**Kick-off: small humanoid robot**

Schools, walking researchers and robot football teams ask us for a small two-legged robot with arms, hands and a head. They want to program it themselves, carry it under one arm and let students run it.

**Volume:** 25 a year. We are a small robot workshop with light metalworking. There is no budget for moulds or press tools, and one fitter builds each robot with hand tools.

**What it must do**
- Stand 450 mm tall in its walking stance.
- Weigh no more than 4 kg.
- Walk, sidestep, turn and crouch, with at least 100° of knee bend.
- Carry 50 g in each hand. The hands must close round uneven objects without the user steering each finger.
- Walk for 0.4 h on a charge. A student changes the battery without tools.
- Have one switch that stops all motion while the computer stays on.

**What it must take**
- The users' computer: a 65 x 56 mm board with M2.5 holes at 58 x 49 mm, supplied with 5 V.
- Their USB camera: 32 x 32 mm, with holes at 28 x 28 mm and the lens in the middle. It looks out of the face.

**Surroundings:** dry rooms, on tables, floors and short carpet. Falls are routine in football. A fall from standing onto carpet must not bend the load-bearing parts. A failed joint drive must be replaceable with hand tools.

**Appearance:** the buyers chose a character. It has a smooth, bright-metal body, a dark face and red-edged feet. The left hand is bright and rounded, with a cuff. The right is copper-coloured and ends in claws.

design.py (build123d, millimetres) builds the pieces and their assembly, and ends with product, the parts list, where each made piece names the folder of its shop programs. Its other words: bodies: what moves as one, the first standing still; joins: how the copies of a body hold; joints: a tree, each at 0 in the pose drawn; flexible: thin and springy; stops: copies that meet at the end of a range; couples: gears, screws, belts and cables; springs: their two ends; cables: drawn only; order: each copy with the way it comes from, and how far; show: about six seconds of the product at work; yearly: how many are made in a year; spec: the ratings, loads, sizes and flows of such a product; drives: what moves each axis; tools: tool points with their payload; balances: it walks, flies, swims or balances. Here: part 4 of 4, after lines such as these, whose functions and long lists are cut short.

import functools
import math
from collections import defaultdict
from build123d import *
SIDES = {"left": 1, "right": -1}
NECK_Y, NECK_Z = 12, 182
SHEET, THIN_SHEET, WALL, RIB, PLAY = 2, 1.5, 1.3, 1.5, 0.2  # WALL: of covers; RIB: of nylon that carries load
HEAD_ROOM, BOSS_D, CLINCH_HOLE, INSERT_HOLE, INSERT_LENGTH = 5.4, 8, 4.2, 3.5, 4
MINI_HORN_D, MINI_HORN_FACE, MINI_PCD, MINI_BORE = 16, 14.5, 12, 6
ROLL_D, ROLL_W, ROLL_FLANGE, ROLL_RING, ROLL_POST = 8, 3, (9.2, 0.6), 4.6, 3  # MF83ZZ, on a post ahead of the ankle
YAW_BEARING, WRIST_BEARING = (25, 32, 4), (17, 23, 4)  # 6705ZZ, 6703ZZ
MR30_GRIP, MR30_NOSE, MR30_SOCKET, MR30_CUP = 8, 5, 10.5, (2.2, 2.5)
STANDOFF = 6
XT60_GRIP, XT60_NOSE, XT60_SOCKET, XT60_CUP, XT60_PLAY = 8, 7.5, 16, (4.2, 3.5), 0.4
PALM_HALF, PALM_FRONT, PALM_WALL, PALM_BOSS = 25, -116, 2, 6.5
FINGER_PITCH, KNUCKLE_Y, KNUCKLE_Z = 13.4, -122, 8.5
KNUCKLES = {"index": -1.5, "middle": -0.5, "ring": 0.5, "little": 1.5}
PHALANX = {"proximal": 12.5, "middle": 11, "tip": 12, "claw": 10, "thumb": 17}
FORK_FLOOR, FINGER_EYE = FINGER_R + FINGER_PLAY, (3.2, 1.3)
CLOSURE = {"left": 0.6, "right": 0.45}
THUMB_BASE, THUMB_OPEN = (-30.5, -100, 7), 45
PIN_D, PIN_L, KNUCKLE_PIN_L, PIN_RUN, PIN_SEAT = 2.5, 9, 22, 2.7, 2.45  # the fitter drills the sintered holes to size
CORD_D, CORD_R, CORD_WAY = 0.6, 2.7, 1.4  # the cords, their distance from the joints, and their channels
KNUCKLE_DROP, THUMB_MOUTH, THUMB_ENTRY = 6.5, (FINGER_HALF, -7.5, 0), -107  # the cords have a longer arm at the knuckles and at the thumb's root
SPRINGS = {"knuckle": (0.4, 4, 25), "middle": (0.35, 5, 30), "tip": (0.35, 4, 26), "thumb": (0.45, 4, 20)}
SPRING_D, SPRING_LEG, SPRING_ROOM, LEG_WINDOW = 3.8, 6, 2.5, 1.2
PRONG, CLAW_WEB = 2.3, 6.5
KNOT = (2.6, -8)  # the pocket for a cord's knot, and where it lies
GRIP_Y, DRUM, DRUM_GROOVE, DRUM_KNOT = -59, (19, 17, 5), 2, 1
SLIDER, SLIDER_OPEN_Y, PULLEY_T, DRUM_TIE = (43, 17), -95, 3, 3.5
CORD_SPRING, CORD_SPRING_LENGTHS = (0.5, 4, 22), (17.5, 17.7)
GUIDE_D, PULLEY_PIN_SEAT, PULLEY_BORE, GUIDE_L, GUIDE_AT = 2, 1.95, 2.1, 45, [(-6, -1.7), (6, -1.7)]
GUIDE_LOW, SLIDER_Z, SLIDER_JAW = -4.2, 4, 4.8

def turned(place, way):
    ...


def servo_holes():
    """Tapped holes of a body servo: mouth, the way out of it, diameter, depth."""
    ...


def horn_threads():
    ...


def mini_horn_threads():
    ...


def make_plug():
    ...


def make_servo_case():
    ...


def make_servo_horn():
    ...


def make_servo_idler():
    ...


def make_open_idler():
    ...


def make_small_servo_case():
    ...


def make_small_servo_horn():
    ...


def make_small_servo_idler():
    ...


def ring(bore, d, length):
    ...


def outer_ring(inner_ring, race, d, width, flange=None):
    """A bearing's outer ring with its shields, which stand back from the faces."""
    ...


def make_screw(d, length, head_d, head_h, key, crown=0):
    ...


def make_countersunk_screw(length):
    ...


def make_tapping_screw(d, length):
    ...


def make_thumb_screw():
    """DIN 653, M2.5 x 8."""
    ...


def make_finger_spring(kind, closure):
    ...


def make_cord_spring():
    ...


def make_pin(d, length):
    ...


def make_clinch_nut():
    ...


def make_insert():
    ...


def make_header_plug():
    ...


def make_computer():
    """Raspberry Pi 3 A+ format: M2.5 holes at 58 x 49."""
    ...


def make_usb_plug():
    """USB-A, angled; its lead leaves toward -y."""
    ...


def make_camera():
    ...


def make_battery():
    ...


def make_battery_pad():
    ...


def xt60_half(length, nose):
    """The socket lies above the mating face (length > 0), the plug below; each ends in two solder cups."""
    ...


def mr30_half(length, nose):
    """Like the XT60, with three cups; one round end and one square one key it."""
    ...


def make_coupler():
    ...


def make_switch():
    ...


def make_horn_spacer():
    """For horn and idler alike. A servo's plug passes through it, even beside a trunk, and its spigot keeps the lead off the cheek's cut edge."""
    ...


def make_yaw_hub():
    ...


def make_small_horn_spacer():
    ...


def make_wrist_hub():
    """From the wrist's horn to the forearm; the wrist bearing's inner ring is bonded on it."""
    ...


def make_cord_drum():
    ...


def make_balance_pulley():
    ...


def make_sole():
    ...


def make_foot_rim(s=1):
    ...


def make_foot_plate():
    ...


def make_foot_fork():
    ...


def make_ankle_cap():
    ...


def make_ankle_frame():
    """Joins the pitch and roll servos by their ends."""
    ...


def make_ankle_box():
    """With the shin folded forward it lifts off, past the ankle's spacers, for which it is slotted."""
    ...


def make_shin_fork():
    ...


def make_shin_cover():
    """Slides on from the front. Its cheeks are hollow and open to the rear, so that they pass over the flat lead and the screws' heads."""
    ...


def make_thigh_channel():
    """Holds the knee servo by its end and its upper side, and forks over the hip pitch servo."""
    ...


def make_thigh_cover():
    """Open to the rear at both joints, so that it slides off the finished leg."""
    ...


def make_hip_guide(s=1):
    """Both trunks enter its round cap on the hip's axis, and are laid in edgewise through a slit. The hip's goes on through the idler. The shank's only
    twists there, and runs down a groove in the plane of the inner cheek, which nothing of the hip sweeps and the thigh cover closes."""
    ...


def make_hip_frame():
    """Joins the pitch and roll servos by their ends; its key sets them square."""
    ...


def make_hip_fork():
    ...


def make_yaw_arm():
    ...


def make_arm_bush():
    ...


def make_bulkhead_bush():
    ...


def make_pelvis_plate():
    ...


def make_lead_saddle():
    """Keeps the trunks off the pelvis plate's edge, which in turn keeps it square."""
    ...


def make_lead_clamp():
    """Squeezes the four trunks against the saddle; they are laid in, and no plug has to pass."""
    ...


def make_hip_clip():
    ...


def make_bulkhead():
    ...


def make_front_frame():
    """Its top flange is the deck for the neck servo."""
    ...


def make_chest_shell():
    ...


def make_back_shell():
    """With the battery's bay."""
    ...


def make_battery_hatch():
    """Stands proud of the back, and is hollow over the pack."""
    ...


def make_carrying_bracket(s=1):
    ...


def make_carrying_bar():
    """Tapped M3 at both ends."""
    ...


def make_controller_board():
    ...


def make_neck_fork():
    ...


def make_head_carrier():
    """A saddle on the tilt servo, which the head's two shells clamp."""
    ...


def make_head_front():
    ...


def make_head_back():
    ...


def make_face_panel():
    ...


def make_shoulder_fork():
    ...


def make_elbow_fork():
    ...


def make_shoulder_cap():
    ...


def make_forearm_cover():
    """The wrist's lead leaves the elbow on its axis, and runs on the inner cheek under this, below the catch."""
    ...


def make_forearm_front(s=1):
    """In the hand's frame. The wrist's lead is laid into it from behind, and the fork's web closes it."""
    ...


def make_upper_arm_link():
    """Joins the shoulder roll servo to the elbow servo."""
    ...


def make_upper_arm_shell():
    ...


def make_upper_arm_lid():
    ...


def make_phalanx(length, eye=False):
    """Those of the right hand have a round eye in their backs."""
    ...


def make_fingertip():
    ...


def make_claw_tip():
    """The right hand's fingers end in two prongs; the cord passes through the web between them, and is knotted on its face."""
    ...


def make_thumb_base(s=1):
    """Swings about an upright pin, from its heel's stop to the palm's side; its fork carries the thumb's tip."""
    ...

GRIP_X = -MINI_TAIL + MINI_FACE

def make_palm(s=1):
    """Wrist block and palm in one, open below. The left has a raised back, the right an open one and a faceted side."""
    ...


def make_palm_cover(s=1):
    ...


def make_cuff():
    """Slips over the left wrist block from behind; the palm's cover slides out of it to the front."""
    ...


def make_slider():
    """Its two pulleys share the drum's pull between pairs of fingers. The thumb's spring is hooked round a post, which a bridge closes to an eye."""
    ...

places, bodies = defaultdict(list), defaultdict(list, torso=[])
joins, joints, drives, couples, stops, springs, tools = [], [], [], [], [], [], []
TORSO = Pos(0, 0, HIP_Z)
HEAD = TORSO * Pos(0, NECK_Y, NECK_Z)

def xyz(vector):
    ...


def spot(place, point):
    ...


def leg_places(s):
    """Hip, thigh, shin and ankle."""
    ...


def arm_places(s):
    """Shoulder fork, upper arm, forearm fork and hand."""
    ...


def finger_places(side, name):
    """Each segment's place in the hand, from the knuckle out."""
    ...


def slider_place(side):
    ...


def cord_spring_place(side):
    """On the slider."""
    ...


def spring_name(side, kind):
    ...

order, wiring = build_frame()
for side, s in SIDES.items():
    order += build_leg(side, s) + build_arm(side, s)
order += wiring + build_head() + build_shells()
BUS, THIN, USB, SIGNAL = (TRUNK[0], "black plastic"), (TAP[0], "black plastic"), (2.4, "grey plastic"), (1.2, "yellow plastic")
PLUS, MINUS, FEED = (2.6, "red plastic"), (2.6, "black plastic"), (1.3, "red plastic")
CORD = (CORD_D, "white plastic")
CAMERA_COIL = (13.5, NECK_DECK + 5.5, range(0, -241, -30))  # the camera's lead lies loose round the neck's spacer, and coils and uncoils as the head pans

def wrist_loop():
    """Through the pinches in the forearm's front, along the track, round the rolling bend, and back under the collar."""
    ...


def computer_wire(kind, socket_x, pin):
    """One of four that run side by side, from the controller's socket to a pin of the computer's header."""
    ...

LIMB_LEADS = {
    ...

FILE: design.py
    "shank lead, to ankle roll": (BUS, "thigh", (11.8, -29.3, 32.5, 1, 0, 0), (16.8, -24.3, 32.5, 0, 1, 0), (13.5, -17.5, 31.5), (5, -15.5, 29.5), (-7, -17, 27.5),
                                  (-14, -16.5, 21), (-15, -13.8, 13), (-14.4, -11, 8.6), (-12.8, -8.2, 6.6), (-12.1, -4.6, 3.3), (-14.4, -1.3, 0.8), (-18.1, -0.1, 0.2),
                                  "shin", (-20.9, 0, 95.1), (-24.7, 0, 93.5), (-26.6, 0, 89), (-26, -0.2, 83.5), (-26, -2.5, 66), (-25.9, -2.5, 48), (-25.9, -2.5, 30), (-26, -0.4, 11.9), (-26.4, 0.1, 5.5), (-24.6, 0.1, 1.6), (-20.9, -0.1, -0.1),
                                  "ankle block", (-17.9, -0.1, -0.1), (-13.9, 1.2, 1.2), (-12.2, 3.5, 4.1), (-12.7, 6.5, 8), (-14.4, 8.6, 11), (-15.2, 13, 15), (-16, 21, 17), (-18.3, 34, 17), (-18.3, 58, 17), (-17.5, 70, 16.5), (-11, 75, 16)),
    "tap, knee": (THIN, "thigh", (-14, -16.5, 21), (-17.4, -17, 15), (-18, -17, 6), (-18, -16.8, -5.7, 0, 0, -1), (-14, -16.8, -9.7, 1, 0, 0)),
    "tap, ankle pitch": (THIN, "ankle block", (-16, 21, 17), (-14.6, 15, 18), (-13.9, 10, 18.5)),

    "arm trunk, to elbow": (BUS, "torso", (16.2, 0, 111.7), (17, -6, 112.5), (21.5, -11, 117), (25, -11.5, 127), (26, -12, 139), (29.5, -17.5, 144), (43, -14, 147.5), (54, -4.5, 149.5), (61.5, -5.5, 148.5),
                            "shoulder", (65, -9.5, 145.5), (67.3, -14, 139.5), (72, -14.5, 136), (79, -9, 133.5), (84, 1, 134.5), (88.5, 11, 135.5),
                            "upper arm", (2, 18.5, 14), (9.5, 19.3, 8.5), (12.5, 19.3, 0), (11, 19.3, -10), (3, 19.3, -22), (-3, 19.3, -36), (-11, 19, -46), (-18.5, 12, -51.5), (-18.8, 3, -55), (-14, -3, -57)),
    "tap, wrist coupler": (THIN, "upper arm", (-3, 19.3, -36), (-2, 19.2, -45), (0, 19.2, -51), (0, 19.2, -55.8)),
    "wrist lead": (THIN, "upper arm", (0, 19.2, -70.2), (-2, 19.2, -75), (-8, 19.2, -78), (-15.3, 18.6, -79), (-18.7, 13.7, -79.5), (-18.9, 5, -79.5), (-15.5, -2, -78), (-14, -8, -75.8),
                   (-12.8, -11, -73.6), (-12.3, -14.6, -70.5), (-14.4, -17.7, -67.9), (-18.1, -18.9, -67.1),
                   "forearm", (-21.5, 28, 20.7), (-24.7, 26.7, 20.5), (-26.4, 23.5, 20.9), (-25.8, 19.4, 19.4), (-25.8, 17.7, 14.5), (-25.8, 17.7, 8), (-25.8, 17.7, 0.3, 0, 0, -1), (-25.8, 12.5, -4.9, 0, -1, 0),
                   (-25.9, 6.3, -4.9, 0, -1, 0), *wrist_loop(),
                   (-10.3, -1.6, 9.9), (-8.9, -5.2, 11.2), (-9.2, -10, 11), (-10.5, -18, 10.6), (-12.3, -25.2, 10.9), (-11, -29.5, 7)),
    "tap, shoulder pitch": (THIN, "torso", (21.5, -11, 117), (26, -11.5, 119), (31, -11, 120)),
    "tap, shoulder roll": (THIN, "upper arm", (12.5, 19.3, 0), (12.5, 19, -9), (11, 14.5, -16)),
    "wrist to grip": (THIN, "hand", (-11, -29.5, -8), (-10.5, -33.1, -3), (-12, -33.2, 7.5), (-17, -37, 11.5), (-20, -44, 11), (-21.5, -49, 7.5)),
}
TORSO_LEADS = {
    "controller to neck pan": (THIN, "torso", (0, 1, 122), (1, -4, 124), (6, -5, 130), (11, 5, 133)),
    "neck pan to neck tilt": (THIN, "torso", (11, 19, 133), (15, 27, 132), (20, 38, 137), (16, 40, 150), (2, 36, 159), (-12, 30, 165),
                              "head", (-14, 16, -4), (-10, 16, 7), (-9, 8, 11)),
    "computer to camera": (USB, "torso", (45, 25.2, 107.5), (44, 27, 120), (35, 33, 136), (24, 35, 149), (17, 29, 155.5), (14.8, 20.5, 156.5),
                           *[(CAMERA_COIL[0] * math.cos(math.radians(a)), NECK_Y + CAMERA_COIL[0] * math.sin(math.radians(a)), CAMERA_COIL[1]) for a in CAMERA_COIL[2]],
                           "head", (2, 15, -20), (11, 15.5, -11), (19, 11, 0), (24.5, 1, 8), (23, -9, 10.5), (15, -13.2, 10)),
    "pack to plug, minus": (MINUS, "torso", (-30, 41.4, 38.5), (-36.2, 41.4, 40.6), (-38.7, 41.4, 46.5)),
    "pack to plug, plus": (PLUS, "torso", (-30, 34.2, 38.5), (-36.2, 34.2, 40.6), (-38.7, 34.2, 46.5)),
    "socket to board, minus": (MINUS, "torso", (-38.7, 41.4, 77.5), (-39.3, 42, 90.5), (-40.1, 42.8, 102), (-40.5, 32.7, 110.5), (-39.9, 23.6, 102.5), (-39.2, 22.2, 93.6), (-38.1, 14, 85.7), (-37, 3, 83), (-32, -7, 75), (-21, -7.5, 70.5), (-16.2, 0, 70.1), (-16, 8, 70.1)),
    "socket to board, plus": (PLUS, "torso", (-38.7, 34.2, 77.5), (-37.3, 38, 89), (-36.6, 42.9, 100.3), (-35.8, 33.8, 111.1), (-35.5, 23.6, 103), (-35.1, 22.2, 93.2), (-34.5, 14.3, 85.2), (-33.8, 3.8, 84.2), (-29.7, -5.5, 80.2), (-21.3, -6.6, 77.2), (-16, -0.3, 76.2), (-16, 8, 76.1)),
    "stop switch, out": (SIGNAL, "torso", (-46, 30.5, 123.5), (-45, 23, 119), (-42, 21, 104), (-39, 14, 95.8), (-34, 2, 94), (-24, -11, 92), (-9, -11, 93), (-3, -5, 96), (-3, 1, 96.5)),
    "stop switch, back": (SIGNAL, "torso", (-46, 30.5, 130.5), (-44.5, 21, 123), (-40, 19.8, 104), (-37, 14, 95.6), (-32.5, 1.5, 95.3), (-23.5, -11.5, 93.5), (-8, -12, 94.5), (-1, -5, 96), (-1, 1, 96.5)),
    "main switch, out": (SIGNAL, "torso", (-28, 30.5, 123.5), (-30, 24, 119), (-31, 21, 104), (-32, 14, 96), (-29.5, 1, 95.5), (-22.5, -11.5, 95), (-7, -13, 96), (1, -5.5, 96.5), (1, 1, 96.5)),
    "main switch, back": (SIGNAL, "torso", (-28, 30.5, 130.5), (-30.5, 22, 123), (-32.5, 19.8, 104), (-34, 14, 95.6), (-31, 1, 97), (-22.5, -12, 96.5), (-6, -14, 97.5), (3, -6, 97), (3, 1, 96.5)),
    "computer, 5 V to pin 4": computer_wire(FEED, 3, 4),
    "computer, ground to pin 6": computer_wire(THIN, 1, 6),
    "computer, its TXD on pin 8": computer_wire(SIGNAL, -3, 8),
    "computer, its RXD on pin 10": computer_wire(SIGNAL, -1, 10),
}


def link_frames(side):
    hip, thigh, shin, ankle = leg_places(SIDES[side])
    upper, hand = arm_places(SIDES[side])[1::2]
    frames = {"hip block": hip, "thigh": thigh, "shin": shin, "ankle block": ankle, "shoulder": TORSO, "upper arm": upper, "forearm": hand, "hand": hand}
    return {"torso": ("torso", TORSO), "head": ("head", HEAD), **{link: (f"{side} {link}", place) for link, place in frames.items()}}


def cable(kind, way):
    """A cable in smooth arcs through (body, point) or (body, point, heading)."""
    points = [Vector(each[1]) for each in way]
    chords = [b - a for a, b in zip(points, points[1:])]
    heads = [(a.normalized() * b.length + b.normalized() * a.length).normalized() for a, b in zip(chords, chords[1:])]
    first, last = [chord.normalized() * 2 * chord.normalized().dot(head) - head for chord, head in ((chords[0], heads[0]), (chords[-1], heads[-1]))]
    return {"d": kind[0], "finish": kind[1],
            "through": [[body, xyz(point), xyz(given[0] if given else head)] for (body, point, *given), head in zip(way, [first, *heads, last])]}


def lead(side, kind, *items):
    frames, way, s = link_frames(side), [], SIDES[side]
    for item in items:
        if isinstance(item, str):
            body, place = frames[item]
        else:
            heading = [turned(place, Vector(s * item[3], *item[4:]))] if item[3:] else []
            way.append((body, spot(place, (s * item[0], *item[1:3])), *heading))
    return cable(kind, way)


def finger_way(side, name):
    """From the knot in the tip to the inside of the palm."""
    s, hand, thumb = SIDES[side], arm_places(SIDES[side])[3], name == "thumb"
    chain, way = [hand * place for place in finger_places(side, name)], []
    ends = [FORK_FLOOR - PHALANX[segment] for segment in (["thumb"] if thumb else ["proximal", "middle"])] + [KNOT[1] + KNOT[0] / 2 if s > 0 else -CLAW_WEB]
    for k in reversed(range(len(chain))):
        far, near = Vector(0, ends[k], -CORD_R), Vector(s * THUMB_MOUTH[0], *THUMB_MOUTH[1:]) if thumb and k == 0 else Vector(0, -FORK_FLOOR, -CORD_R)
        way += [(f"{side} {name} {k + 1}", spot(chain[k], point)) for point in (far, (far + near) / 2, near)]
    x, z = KNUCKLES.get(name, 0) * FINGER_PITCH, THUMB_BASE[2] + THUMB_MOUTH[2] if thumb else KNUCKLE_Z - KNUCKLE_DROP
    inside = [(u - PALM_HALF, THUMB_ENTRY + v, z) for u, v in ((0, 0.2), (1.7, 0.9), (2.6, 2.4))] if thumb else [(x, PALM_FRONT + v, z) for v in (0, PALM_WALL)]
    return way + [(f"{side} hand", spot(hand, (s * u, v, w))) for u, v, w in inside]


def hand_cords(side):
    """The drum pulls the slider; two looped cords close four fingers, and a third, tied to the eye of its spring, the thumb. The springs in the joints open them, and draw the slider back."""
    s, hand, slider_b = SIDES[side], arm_places(SIDES[side])[3], f"{side} slider"
    slider, r, cords = hand * slider_place(side), DRUM[1] / 2 + CORD_D, []
    for first, second, centre in (("index", "middle", -1), ("ring", "little", 1)):
        bight = [Pos(s * centre * FINGER_PITCH, 0, SLIDER_Z) * Rot(Z=-s * angle) for angle in range(0, 181, 45)]
        bight = [bight[0] * Pos(0, -8, -0.5), bight[0] * Pos(0, -1.5, 0), *bight[1:-1], bight[-1] * Pos(0, 1.5, 0), bight[-1] * Pos(0, 8, -0.5)]
        loop = [(slider_b, spot(slider * place, (-s * FINGER_PITCH / 2, 0, 0))) for place in bight]
        cords.append(cable(CORD, finger_way(side, first) + loop + finger_way(side, second)[::-1]))
    eye = slider * cord_spring_place(side) * Pos(0, -CORD_SPRING_LENGTHS[1], 0)
    cords.append(cable(CORD, finger_way(side, "thumb") + [(slider_b, spot(eye, (0, 0, 0)))]))
    wrap = [(f"{side} drum", spot(hand * Pos(s * (GRIP_X + MINI_HORN_FACE + DRUM[2] / 2), GRIP_Y, 0) * Rot(X=angle), (0, 0, r))) for angle in range(-180, 1, 45)]
    return [*cords, cable(CORD, wrap + [(slider_b, spot(slider, (s * DRUM_TIE, y, SLIDER_Z + 1.5))) for y in (SLIDER[1] / 2, 0, -SLIDER[1] / 2)])]


# Rails: the 3S pack (54 A) gives 11.1 V through its protection board, an XT60 plug behind the hatch, 16 AWG leads and a 30 A fuse on the controller board.
#   The main switch enables the 5 V converter; with it off nothing draws current. The pack is charged outside the robot.
#   The servo rail, 11.1 V, is on only while the servo power switch is closed
#   and the microcontroller allows it, so that either switch cuts all drives. All 24 stalled at once would take 42.6 A, and open the main fuse.
#   5 V, 2 A, behind a fuse of its own: a step-down converter, for the computer and, through it, the camera. 3.3 V, 0.05 A: microcontroller and gyro.
# Each servo holds its own driver and encoder and has no brake. Seven three-core trunks carry the servo rail and the data line, each from its own fuse and socket:
#   each hip (yaw, roll, pitch) and each shank (knee, ankle pitch, ankle roll): 6.3 A stalled, fuse 7 A, JST VH socket of 10 A, 20 AWG of 11 A;
#   each arm (shoulder pitch and roll, elbow, wrist, grip): 7.9 A stalled, fuse 8 A, the same socket and ribbon; head (pan, tilt): 1.6 A, fuse 2 A, JST EH.
#   A servo's own JST EH plug, of 3 A, carries only that servo's 2.1 A; those of wrist, wrist coupler and neck pan carry two small servos, 1.6 A.
#   The shank's trunk parts in the thigh at an MR30 pair, of 15 A, and the wrist's lead at its coupler.
# The camera's round USB lead goes to the computer; four wires in one keyed housing give the computer 5 V and its serial line to the controller.
# The switches' plug has five ways, one of them empty, so that it can't change places with the computer's of four.
# The battery's and the switches' leads have slack enough to lift the plugs out of their cradle, and the back shell off.
cables = [lead("left", *way) for way in TORSO_LEADS.values()]
for side in SIDES:
    cables += [lead(side, *way) for way in LIMB_LEADS.values()] + hand_cords(side)


def copies(name, piece):
    return [place * piece for place in places[name]]


if __name__ == "__main__":
    assembly = Compound(children=[
        *copies("Pelvis plate", make_pelvis_plate()),  # Pelvis plate
        *copies("Bulkhead", make_bulkhead()),  # Bulkhead
        *copies("Front frame", make_front_frame()),  # Front frame
        *copies("Chest shell", make_chest_shell()),  # Chest shell
        *copies("Back shell", make_back_shell()),  # Back shell
        *copies("Battery hatch", make_battery_hatch()),  # Battery hatch
        *copies("Left carrying bracket", make_carrying_bracket(1)),  # Left carrying bracket
        *copies("Right carrying bracket", make_carrying_bracket(-1)),  # Right carrying bracket
        *copies("Carrying bar", make_carrying_bar()),  # Carrying bar
        *copies("Controller board", make_controller_board()),  # Controller board
        *copies("Neck fork", make_neck_fork()),  # Neck fork
        *copies("Head carrier", make_head_carrier()),  # Head carrier
        *copies("Head front", make_head_front()),  # Head front
        *copies("Head back", make_head_back()),  # Head back
        *copies("Face panel", make_face_panel()),  # Face panel
        *copies("Shoulder fork", make_shoulder_fork()),  # Shoulder fork
        *copies("Elbow fork", make_elbow_fork()),  # Elbow fork
        *copies("Shoulder cap", make_shoulder_cap()),  # Shoulder cap
        *copies("Upper arm link", make_upper_arm_link()),  # Upper arm link
        *copies("Upper arm shell", make_upper_arm_shell()),  # Upper arm shell
        *copies("Upper arm lid", make_upper_arm_lid()),  # Upper arm lid
        *copies("Forearm cover", make_forearm_cover()),  # Forearm cover
        *copies("Cuff", make_cuff()),  # Cuff
        *copies("Left palm", make_palm(1)),  # Left palm
        *copies("Right palm", make_palm(-1)),  # Right palm
        *copies("Left palm cover", make_palm_cover(1)),  # Left palm cover
        *copies("Right palm cover", make_palm_cover(-1)),  # Right palm cover
        *copies("Left proximal phalanx", make_phalanx(PHALANX["proximal"])),  # Left proximal phalanx
        *copies("Right proximal phalanx", make_phalanx(PHALANX["proximal"], eye=True)),  # Right proximal phalanx
        *copies("Left middle phalanx", make_phalanx(PHALANX["middle"])),  # Left middle phalanx
        *copies("Right middle phalanx", make_phalanx(PHALANX["middle"], eye=True)),  # Right middle phalanx
        *copies("Fingertip", make_fingertip()),  # Fingertip
        *copies("Claw tip", make_claw_tip()),  # Claw tip
        *copies("Left thumb base", make_thumb_base(1)),  # Left thumb base
        *copies("Right thumb base", make_thumb_base(-1)),  # Right thumb base
        *copies("Slider", make_slider()),  # Slider
        *copies("Balance pulley", make_balance_pulley()),  # Balance pulley
        *copies("Cord drum", make_cord_drum()),  # Cord drum
        *copies("Yaw hub", make_yaw_hub()),  # Yaw hub
        *copies("Yaw arm", make_yaw_arm()),  # Yaw arm
        *copies("Hip fork", make_hip_fork()),  # Hip fork
        *copies("Hip frame", make_hip_frame()),  # Hip frame
        *copies("Thigh channel", make_thigh_channel()),  # Thigh channel
        *copies("Thigh cover", make_thigh_cover()),  # Thigh cover
        *copies("Shin fork", make_shin_fork()),  # Shin fork
        *copies("Shin cover", make_shin_cover()),  # Shin cover
        *copies("Ankle frame", make_ankle_frame()),  # Ankle frame
        *copies("Ankle box", make_ankle_box()),  # Ankle box
        *copies("Ankle cap", make_ankle_cap()),  # Ankle cap
        *copies("Foot fork", make_foot_fork()),  # Foot fork
        *copies("Foot plate", make_foot_plate()),  # Foot plate
        *copies("Left foot rim", make_foot_rim(1)),  # Left foot rim
        *copies("Right foot rim", make_foot_rim(-1)),  # Right foot rim
        *copies("Sole", make_sole()),  # Sole
        *copies("Horn spacer", make_horn_spacer()),  # Horn spacer
        *copies("Small horn spacer", make_small_horn_spacer()),  # Small horn spacer
        *copies("Wrist hub", make_wrist_hub()),  # Wrist hub
        *copies("Arm bush", make_arm_bush()),  # Arm bush
        *copies("Bulkhead bush", make_bulkhead_bush()),  # Bulkhead bush
        *copies("Lead saddle", make_lead_saddle()),  # Lead saddle
        *copies("Lead clamp", make_lead_clamp()),  # Lead clamp
        *copies("Hip clip", make_hip_clip()),  # Hip clip
        *copies("Left hip guide", make_hip_guide(1)),  # Left hip guide
        *copies("Right hip guide", make_hip_guide(-1)),  # Right hip guide
        *copies("Left forearm front", make_forearm_front(1)),  # Left forearm front
        *copies("Right forearm front", make_forearm_front(-1)),  # Right forearm front
        *copies("Leg servo case", make_servo_case()),  # Leg servo case
        *copies("Leg servo horn", make_servo_horn()),  # Leg servo horn
        *copies("Servo case", make_servo_case()),  # Servo case
        *copies("Servo horn", make_servo_horn()),  # Servo horn
        *copies("Servo idler", make_servo_idler()),  # Servo idler
        *copies("Open idler", make_open_idler()),  # Open idler
        *copies("Small servo case", make_small_servo_case()),  # Small servo case
        *copies("Small servo horn", make_small_servo_horn()),  # Small servo horn
        *copies("Small servo idler", make_small_servo_idler()),  # Small servo idler
        *copies("Bus plug", make_plug()),  # Bus plug
        *copies("Wrist coupler", make_coupler()),  # Wrist coupler
        *copies("Thigh plug", mr30_half(-MR30_GRIP, nose=True)),  # Thigh plug
        *copies("Shank socket", mr30_half(MR30_SOCKET, nose=False)),  # Shank socket
        *copies("Idler bearing inner ring", ring(3, ROLL_RING, ROLL_W)),  # Idler bearing inner ring
        *copies("Idler bearing outer ring", outer_ring(ROLL_RING, 6.4, ROLL_D, ROLL_W, ROLL_FLANGE)),  # Idler bearing outer ring
        *copies("Yaw bearing inner ring", ring(YAW_BEARING[0], 27.2, YAW_BEARING[2])),  # Yaw bearing inner ring
        *copies("Yaw bearing outer ring", outer_ring(27.2, 29.8, *YAW_BEARING[1:])),  # Yaw bearing outer ring
        *copies("Wrist bearing inner ring", ring(WRIST_BEARING[0], 18.8, WRIST_BEARING[2])),  # Wrist bearing inner ring
        *copies("Wrist bearing outer ring", outer_ring(18.8, 21, *WRIST_BEARING[1:])),  # Wrist bearing outer ring
        *copies("Left knuckle spring", make_finger_spring("knuckle", CLOSURE["left"])),  # Left knuckle spring
        *copies("Left middle spring", make_finger_spring("middle", CLOSURE["left"])),  # Left middle spring
        *copies("Left tip spring", make_finger_spring("tip", CLOSURE["left"])),  # Left tip spring
        *copies("Left thumb spring", make_finger_spring("thumb", CLOSURE["left"])),  # Left thumb spring
        *copies("Right knuckle spring", make_finger_spring("knuckle", CLOSURE["right"])),  # Right knuckle spring
        *copies("Right middle spring", make_finger_spring("middle", CLOSURE["right"])),  # Right middle spring
        *copies("Right tip spring", make_finger_spring("tip", CLOSURE["right"])),  # Right tip spring
        *copies("Right thumb spring", make_finger_spring("thumb", CLOSURE["right"])),  # Right thumb spring
        *copies("Thumb cord spring", make_cord_spring()),  # Thumb cord spring
        *copies("Computer", make_computer()),  # Computer
        *copies("Computer plug", make_header_plug()),  # Computer plug
        *copies("Camera", make_camera()),  # Camera
        *copies("Camera plug", make_usb_plug()),  # Camera plug
        *copies("Battery", make_battery()),  # Battery
        *copies("Battery pad", make_battery_pad()),  # Battery pad
        *copies("Battery plug", xt60_half(-XT60_GRIP, nose=True)),  # Battery plug
        *copies("Battery socket", xt60_half(XT60_SOCKET, nose=False)),  # Battery socket
        *copies("Servo power switch", make_switch()),  # Servo power switch
        *copies("Main switch", make_switch()),  # Main switch
        *copies("Screw M2x4, thread lock", make_screw(2, 4, 3.8, 2, 1.5)),  # Screw M2x4, thread lock
        *copies("Screw M2x6, thread lock", make_screw(2, 6, 3.8, 2, 1.5)),  # Screw M2x6, thread lock
        *copies("Screw M2x8, thread lock", make_screw(2, 8, 3.8, 2, 1.5)),  # Screw M2x8, thread lock
        *copies("Screw M2x10, thread lock", make_screw(2, 10, 3.8, 2, 1.5)),  # Screw M2x10, thread lock
        *copies("Screw M2x12, thread lock", make_screw(2, 12, 3.8, 2, 1.5)),  # Screw M2x12, thread lock
        *copies("Screw M2.5x4, thread lock", make_screw(2.5, 4, 4.7, 1.4, 1.5, 1.15)),  # Screw M2.5x4, thread lock
        *copies("Screw M2.5x5, thread lock", make_screw(2.5, 5, 4.7, 1.4, 1.5, 1.15)),  # Screw M2.5x5, thread lock
        *copies("Screw M2.5x6, thread lock", make_screw(2.5, 6, 4.7, 1.4, 1.5, 1.15)),  # Screw M2.5x6, thread lock
        *copies("Screw M2.5x8, thread lock", make_screw(2.5, 8, 4.7, 1.4, 1.5, 1.15)),  # Screw M2.5x8, thread lock
        *copies("Screw M2.5x10, thread lock", make_screw(2.5, 10, 4.7, 1.4, 1.5, 1.15)),  # Screw M2.5x10, thread lock
        *copies("Screw M3x6, thread lock", make_screw(3, 6, 5.7, 1.65, 2, 1.4)),  # Screw M3x6, thread lock
        *copies("Countersunk screw M3x8, thread lock", make_countersunk_screw(8)),  # Countersunk screw M3x8, thread lock
        *copies("Countersunk screw M3x10, thread lock", make_countersunk_screw(10)),  # Countersunk screw M3x10, thread lock
        *copies("Tapping screw 2.2x6.5", make_tapping_screw(2.2, 6.5)),  # Tapping screw 2.2x6.5
        *copies("Tapping screw 2x5", make_tapping_screw(2, 5)),  # Tapping screw 2x5
        *copies("Tapping screw 2x6", make_tapping_screw(2, 6)),  # Tapping screw 2x6
        *copies("Screw M2.5x30", make_screw(2.5, 30, 4.5, 2.5, 2)),  # Screw M2.5x30
        *copies("Hatch screw", make_thumb_screw()),  # Hatch screw
        *copies("Clinch nut", make_clinch_nut()),  # Clinch nut
        *copies("Standoff", ring(2.5, CLINCH_HOLE, STANDOFF)),  # Standoff
        *copies("Idler standoff", ring(3, CLINCH_HOLE, SHEET + ROLL_POST)),  # Idler standoff
        *copies("Insert", make_insert()),  # Insert
        *copies("Finger pin", make_pin(PIN_D, PIN_L)),  # Finger pin
        *copies("Knuckle pin", make_pin(PIN_D, KNUCKLE_PIN_L)),  # Knuckle pin
        *copies("Pulley pin", make_pin(GUIDE_D, 8)),  # Pulley pin
        *copies("Guide pin", make_pin(GUIDE_D, GUIDE_L)),  # Guide pin
    ])

FOLDED, BAR, NYLON = "aluminium 5052-H32", "aluminium 6061-T6", "PA12"
MIRROR, COPPER, RED, DYED, ANODISED = "chrome", "copper", "#8e1f22 paint", "dark grey plastic", "anodised aluminium"
STEEL = {"finish": "steel", "material": "bearing steel 100Cr6"}
STAINLESS = {"finish": "steel", "material": "stainless steel 303"}
LEG_SERVO = "bus servo, XM430-W350 size, 11.1 V, 3.8 N m stall, 2.1 A, 43 rpm, 353:1 metal gears, aluminium case, 12-bit magnetic encoder, driver inside"
SERVO = "bus servo, XM430-W210 size, 11.1 V, 2.7 N m stall, 2.1 A, 70 rpm, 212:1 metal gears, aluminium case, 12-bit magnetic encoder, driver inside"
SMALL_SERVO = "bus servo, XC330-T288 size, 11.1 V, 0.9 N m stall, 0.8 A, 65 rpm, 288:1 metal gears, metal horn, 12-bit magnetic encoder, driver inside"
IDLER, THIN_BEARING, SMALL_BEARING = "flanged ball bearing MF83ZZ 3 x 8 x 3", "ball bearing 6705ZZ 25 x 32 x 4", "ball bearing 6703ZZ 17 x 23 x 4"


def made(folder, material, finish):
    return {"folder": folder, "material": material, "finish": finish}


def threads(holes):
    pitch = {2: 0.4, 2.5: 0.45, 3: 0.5}
    return [{"male": False, "d": d, "pitch": pitch[d], "from": xyz(mouth), "to": xyz(Vector(mouth) - way * depth)} for mouth, way, d, depth in holes]


def finger_spring(kind):
    wire, coils, preload = SPRINGS[kind]
    return {"bought": f"torsion spring, wire {wire}, outer diameter {SPRING_D}, {coils} coils, legs {SPRING_LEG}, FREE angle {180 + preload}", "finish": "steel",
            "material": "spring steel", "grams": 0.05, "flexible": True}


def pair(**angles):
    """The same move on both sides."""
    return {f"{side} {name.replace('_', ' ')}": angle for name, angle in angles.items() for side in SIDES}


product = {
    "name": "Small humanoid robot",
    "yearly": 25,
    "pieces": {
        "Pelvis plate": made("pelvis_plate", BAR, ANODISED),
        "Bulkhead": made("bulkhead", FOLDED, ANODISED),
        "Front frame": made("front_frame", FOLDED, ANODISED),
        "Chest shell": made("chest_shell", NYLON, MIRROR),
        "Back shell": made("back_shell", NYLON, MIRROR),
        "Battery hatch": made("battery_hatch", NYLON, MIRROR),
        "Left carrying bracket": made("left_carrying_bracket", FOLDED, ANODISED),
        "Right carrying bracket": made("right_carrying_bracket", FOLDED, ANODISED),
        "Carrying bar": made("carrying_bar", BAR, ANODISED),
        "Controller board": made("controller_board", "FR4", "green"),
        "Neck fork": made("neck_fork", FOLDED, ANODISED),
        "Head carrier": made("head_carrier", NYLON, DYED),
        "Head front": made("head_front", NYLON, MIRROR),
        "Head back": made("head_back", NYLON, MIRROR),
        "Face panel": made("face_panel", "acrylic", "#262628 plastic"),
        "Shoulder fork": made("shoulder_fork", FOLDED, ANODISED),
        "Elbow fork": made("elbow_fork", FOLDED, ANODISED),
        "Shoulder cap": made("shoulder_cap", NYLON, MIRROR),
        "Upper arm link": made("upper_arm_link", FOLDED, ANODISED),
        "Upper arm shell": made("upper_arm_shell", NYLON, MIRROR),
        "Upper arm lid": made("upper_arm_lid", NYLON, MIRROR),
        "Forearm cover": made("forearm_cover", NYLON, MIRROR),
        "Cuff": made("cuff", NYLON, MIRROR),
        "Left palm": made("left_palm", NYLON, MIRROR),
        "Right palm": made("right_palm", NYLON, COPPER),
        "Left palm cover": made("left_palm_cover", NYLON, MIRROR),
        "Right palm cover": made("right_palm_cover", NYLON, COPPER),
        "Left proximal phalanx": made("proximal_phalanx", NYLON, MIRROR),
        "Right proximal phalanx": made("right_proximal_phalanx", NYLON, COPPER),
        "Left middle phalanx": made("middle_phalanx", NYLON, MIRROR),
        "Right middle phalanx": made("right_middle_phalanx", NYLON, COPPER),
        "Fingertip": made("fingertip", NYLON, MIRROR),
        "Claw tip": made("claw_tip", NYLON, COPPER),
        "Left thumb base": made("left_thumb_base", NYLON, MIRROR),
        "Right thumb base": made("right_thumb_base", NYLON, COPPER),
        "Slider": made("slider", NYLON, DYED),
        "Balance pulley": made("balance_pulley", "acetal (POM)", "white plastic"),
        "Cord drum": made("cord_drum", BAR, "aluminium"),
        "Yaw hub": made("yaw_hub", BAR, "aluminium"),
        "Yaw arm": made("yaw_arm", BAR, ANODISED),
        "Hip fork": made("hip_fork", FOLDED, ANODISED),
        "Hip frame": made("hip_frame", BAR, ANODISED),
        "Thigh channel": made("thigh_channel", FOLDED, ANODISED),
        "Thigh cover": made("thigh_cover", NYLON, MIRROR),
        "Shin fork": made("shin_fork", FOLDED, ANODISED),
        "Shin cover": made("shin_cover", NYLON, MIRROR),
        "Ankle frame": made("ankle_frame", FOLDED, ANODISED),
        "Ankle box": made("ankle_box", NYLON, MIRROR),
        "Ankle cap": made("ankle_cap", NYLON, MIRROR),
        "Foot fork": made("foot_fork", FOLDED, ANODISED),
        "Foot plate": made("foot_plate", FOLDED, "polished aluminium"),
        "Left foot rim": made("left_foot_rim", NYLON, RED),
        "Right foot rim": made("right_foot_rim", NYLON, RED),
        "Sole": made("sole", "rubber", "black rubber"),
        "Horn spacer": made("horn_spacer", BAR, "aluminium"),
        "Small horn spacer": made("small_horn_spacer", BAR, "aluminium"),
        "Wrist hub": made("wrist_hub", BAR, "aluminium"),
        "Arm bush": made("arm_bush", NYLON, DYED),
        "Bulkhead bush": made("bulkhead_bush", NYLON, DYED),
        "Lead saddle": made("lead_saddle", NYLON, DYED),
        "Lead clamp": made("lead_clamp", NYLON, DYED),
        "Hip clip": made("hip_clip", NYLON, DYED),
        "Left hip guide": made("left_hip_guide", NYLON, MIRROR),
        "Right hip guide": made("right_hip_guide", NYLON, MIRROR),
        "Left forearm front": made("left_forearm_front", NYLON, MIRROR),
        "Right forearm front": made("right_forearm_front", NYLON, MIRROR),
        "Leg servo case": {"bought": LEG_SERVO, "finish": "black paint", "material": BAR, "grams": 76, "threads": threads(servo_holes())},
        "Leg servo horn": {"bought": LEG_SERVO, "finish": "aluminium", "material": BAR, "grams": 6, "threads": threads(horn_threads())},
        "Servo case": {"bought": SERVO, "finish": "black paint", "material": BAR, "grams": 76, "threads": threads(servo_holes())},
        "Servo horn": {"bought": SERVO, "finish": "aluminium", "material": BAR, "grams": 6, "threads": threads(horn_threads())},
        "Servo idler": {"bought": "hollow idler set HN12-I101, with its bearing", "finish": "aluminium", "material": BAR, "grams": 2.5, "threads": threads(horn_threads())},
        "Open idler": {"bought": "hollow idler set HN12-I101, with its bearing, fitted without its cap", "finish": "aluminium", "material": BAR, "grams": 2.3, "threads": threads(horn_threads())},
        "Small servo case": {"bought": SMALL_SERVO, "finish": "black plastic", "material": "PA6", "grams": 21},
        "Small servo horn": {"bought": SMALL_SERVO, "finish": "aluminium", "material": BAR, "grams": 3, "threads": threads(mini_horn_threads())},
        "Small servo idler": {"bought": "metal idler set for XC330, with its bearing", "finish": "aluminium", "material": BAR, "grams": 1.8, "threads": threads(mini_horn_threads())},
        "Bus plug": {"bought": "keyed plug of a servo lead, JST EH 3-pin, 3 A", "finish": "white plastic", "material": "PA6", "grams": 0.2},
        "Wrist coupler": {"bought": "in-line coupler for two JST EH 3-pin plugs, 3 A", "finish": "white plastic", "material": "PA6", "grams": 0.5},
        "Thigh plug": {"bought": "MR30-F plug, 3-pin, keyed, 15 A", "finish": "yellow plastic", "material": "PA6", "grams": 1.1},
        "Shank socket": {"bought": "MR30-M socket, 3-pin, keyed, 15 A", "finish": "yellow plastic", "material": "PA6", "grams": 1.1},
        "Idler bearing inner ring": {"bought": IDLER, **STEEL, "grams": 0.2},
        "Idler bearing outer ring": {"bought": IDLER, **STEEL, "grams": 0.5},
        "Yaw bearing inner ring": {"bought": THIN_BEARING, **STEEL, "grams": 3},
        "Yaw bearing outer ring": {"bought": THIN_BEARING, **STEEL, "grams": 4},
        "Wrist bearing inner ring": {"bought": SMALL_BEARING, **STEEL, "grams": 1.6},
        "Wrist bearing outer ring": {"bought": SMALL_BEARING, **STEEL, "grams": 2.4},
        **{spring_name(side, kind): finger_spring(kind) for side in SIDES for kind in SPRINGS},
        "Thumb cord spring": {"bought": "extension spring with eyes, wire {}, outer diameter {}, {} coils, FREE length {}, initial tension 1.2 N".format(*CORD_SPRING, CORD_SPRING_LENGTHS[0]),
                              "finish": "steel", "material": "spring steel", "grams": 0.4, "flexible": True},
        "Computer": {"bought": "single-board computer, Raspberry Pi 3 A+ format, 5 V 4 W", "finish": "green plastic", "material": "FR4", "grams": 29},
        "Computer plug": {"bought": "crimp housing 2 x 5, 2.54 pitch, 3 A, with a keying peg", "finish": "black plastic", "material": "PA6", "grams": 0.8},
        "Camera": {"bought": "USB camera module 32 x 32, holes 28 x 28, 2 megapixel, 5 V 0.8 W", "finish": "black plastic", "grams": 6},
        "Camera plug": {"bought": "angled USB-A plug, on the camera's lead", "finish": "black plastic", "material": "PA6", "grams": 2.5},
        "Battery": {"bought": "lithium-polymer battery 3S 11.1 V 1.8 Ah 30 C with protection board and thermistor", "finish": "blue plastic", "grams": 144},
        "Battery pad": {"bought": "self-adhesive foam pad 60 x 25 x 2", "finish": "black rubber", "material": "foam", "grams": 0.3},
        "Battery plug": {"bought": "XT60-F plug, 2-pin, 30 A, 60 A peak, on the pack's leads", "finish": "yellow plastic", "material": "PA6", "grams": 3.3},
        "Battery socket": {"bought": "XT60-M socket, 2-pin, 30 A, 60 A peak", "finish": "yellow plastic", "material": "PA6", "grams": 3.4},
        "Servo power switch": {"bought": "SWITCH rocker"},
        "Main switch": {"bought": "SWITCH rocker"},
        "Screw M2x4, thread lock": {"bought": "ISO4762 M2x4"},
        "Screw M2x6, thread lock": {"bought": "ISO4762 M2x6"},
        "Screw M2x8, thread lock": {"bought": "ISO4762 M2x8"},
        "Screw M2x10, thread lock": {"bought": "ISO4762 M2x10"},
        "Screw M2x12, thread lock": {"bought": "ISO4762 M2x12"},
        "Screw M2.5x4, thread lock": {"bought": "ISO7380 M2.5x4"},
        "Screw M2.5x5, thread lock": {"bought": "ISO7380 M2.5x5"},
        "Screw M2.5x6, thread lock": {"bought": "ISO7380 M2.5x6"},
        "Screw M2.5x8, thread lock": {"bought": "ISO7380 M2.5x8"},
        "Screw M2.5x10, thread lock": {"bought": "ISO7380 M2.5x10"},
        "Screw M3x6, thread lock": {"bought": "ISO7380 M3x6"},
        "Countersunk screw M3x8, thread lock": {"bought": "ISO10642 M3x8"},
        "Countersunk screw M3x10, thread lock": {"bought": "ISO10642 M3x10"},
        "Tapping screw 2.2x6.5": {"bought": "TAPPING 2.2x6.5"},
        "Tapping screw 2x5": {"bought": "TAPPING 2x5"},
        "Tapping screw 2x6": {"bought": "TAPPING 2x6"},
        "Screw M2.5x30": {"bought": "ISO4762 M2.5x30"},
        "Hatch screw": {"bought": "knurled thumb screw DIN 653 M2.5x8", **STAINLESS, "threads": [{"male": True, "d": 2.5, "pitch": 0.45, "from": [0, 0, 0], "to": [0, 0, -8]}]},
        "Clinch nut": {"bought": "CLINCH M3"},
        "Standoff": {"bought": "STANDOFF M2.5x6"},
        "Idler standoff": {"bought": "STANDOFF M3x5"},
        "Insert": {"bought": "INSERT M2.5x4"},
        "Finger pin": {"bought": "knurled pin for plastics 2.5 x 9", **STAINLESS},
        "Knuckle pin": {"bought": "knurled pin for plastics 2.5 x 22", **STAINLESS},
        "Pulley pin": {"bought": "knurled pin for plastics 2 x 8", **STAINLESS},
        "Guide pin": {"bought": "hardened ground shaft 2 h6 x 45", **STEEL},
    },
    "bodies": bodies,
    "joins": joins,
    "joints": joints,
    "drives": drives,
    "couples": couples,
    "stops": stops,
    "springs": springs,
    "tools": tools,
    "balances": True,  # it stands only with its drives on; on one leg the hip roll holds 1.3 N m, under its rating
    "cables": cables,
    "order": order,
    "show": [
        {"move": {**pair(hip_pitch=22, knee=44, ankle_pitch=22, shoulder_pitch=20, elbow=-45, grip=-35), "neck tilt": 22}, "seconds": 1.1},
        {"move": pair(grip=30), "seconds": 0.5},
        {"move": {**pair(hip_pitch=0, knee=0, ankle_pitch=0, shoulder_pitch=35, elbow=5, wrist=70), "neck tilt": 0}, "seconds": 1},
        {"move": {"left hip roll": 7, "right hip roll": -7, "left ankle roll": 7, "right ankle roll": -7, "neck pan": -35}, "seconds": 0.7},
        {"move": {"left hip pitch": 32, "left knee": 45, "left ankle pitch": 13, "left hip yaw": 8, "left hip roll": 10, "left shoulder pitch": -15,
                  "left wrist": 0, "right shoulder pitch": 105, "right shoulder roll": 25, "right elbow": -20, "right wrist": -20, "right grip": -35, "neck pan": 30},
         "seconds": 1.3},
        {"move": {**pair(hip_yaw=0, hip_pitch=0, knee=0, ankle_pitch=0, shoulder_pitch=0, shoulder_roll=0, elbow=0, wrist=0, grip=0),
                  "left hip roll": 7, "neck pan": 0}, "seconds": 1},
        {"move": pair(hip_roll=0, ankle_roll=0), "seconds": 0.5},
    ],
    "spec": {"grams": 3400, "size": [None, None, 450], "volts": 11.1, "watts": 35, "run_hours": 0.4},
}
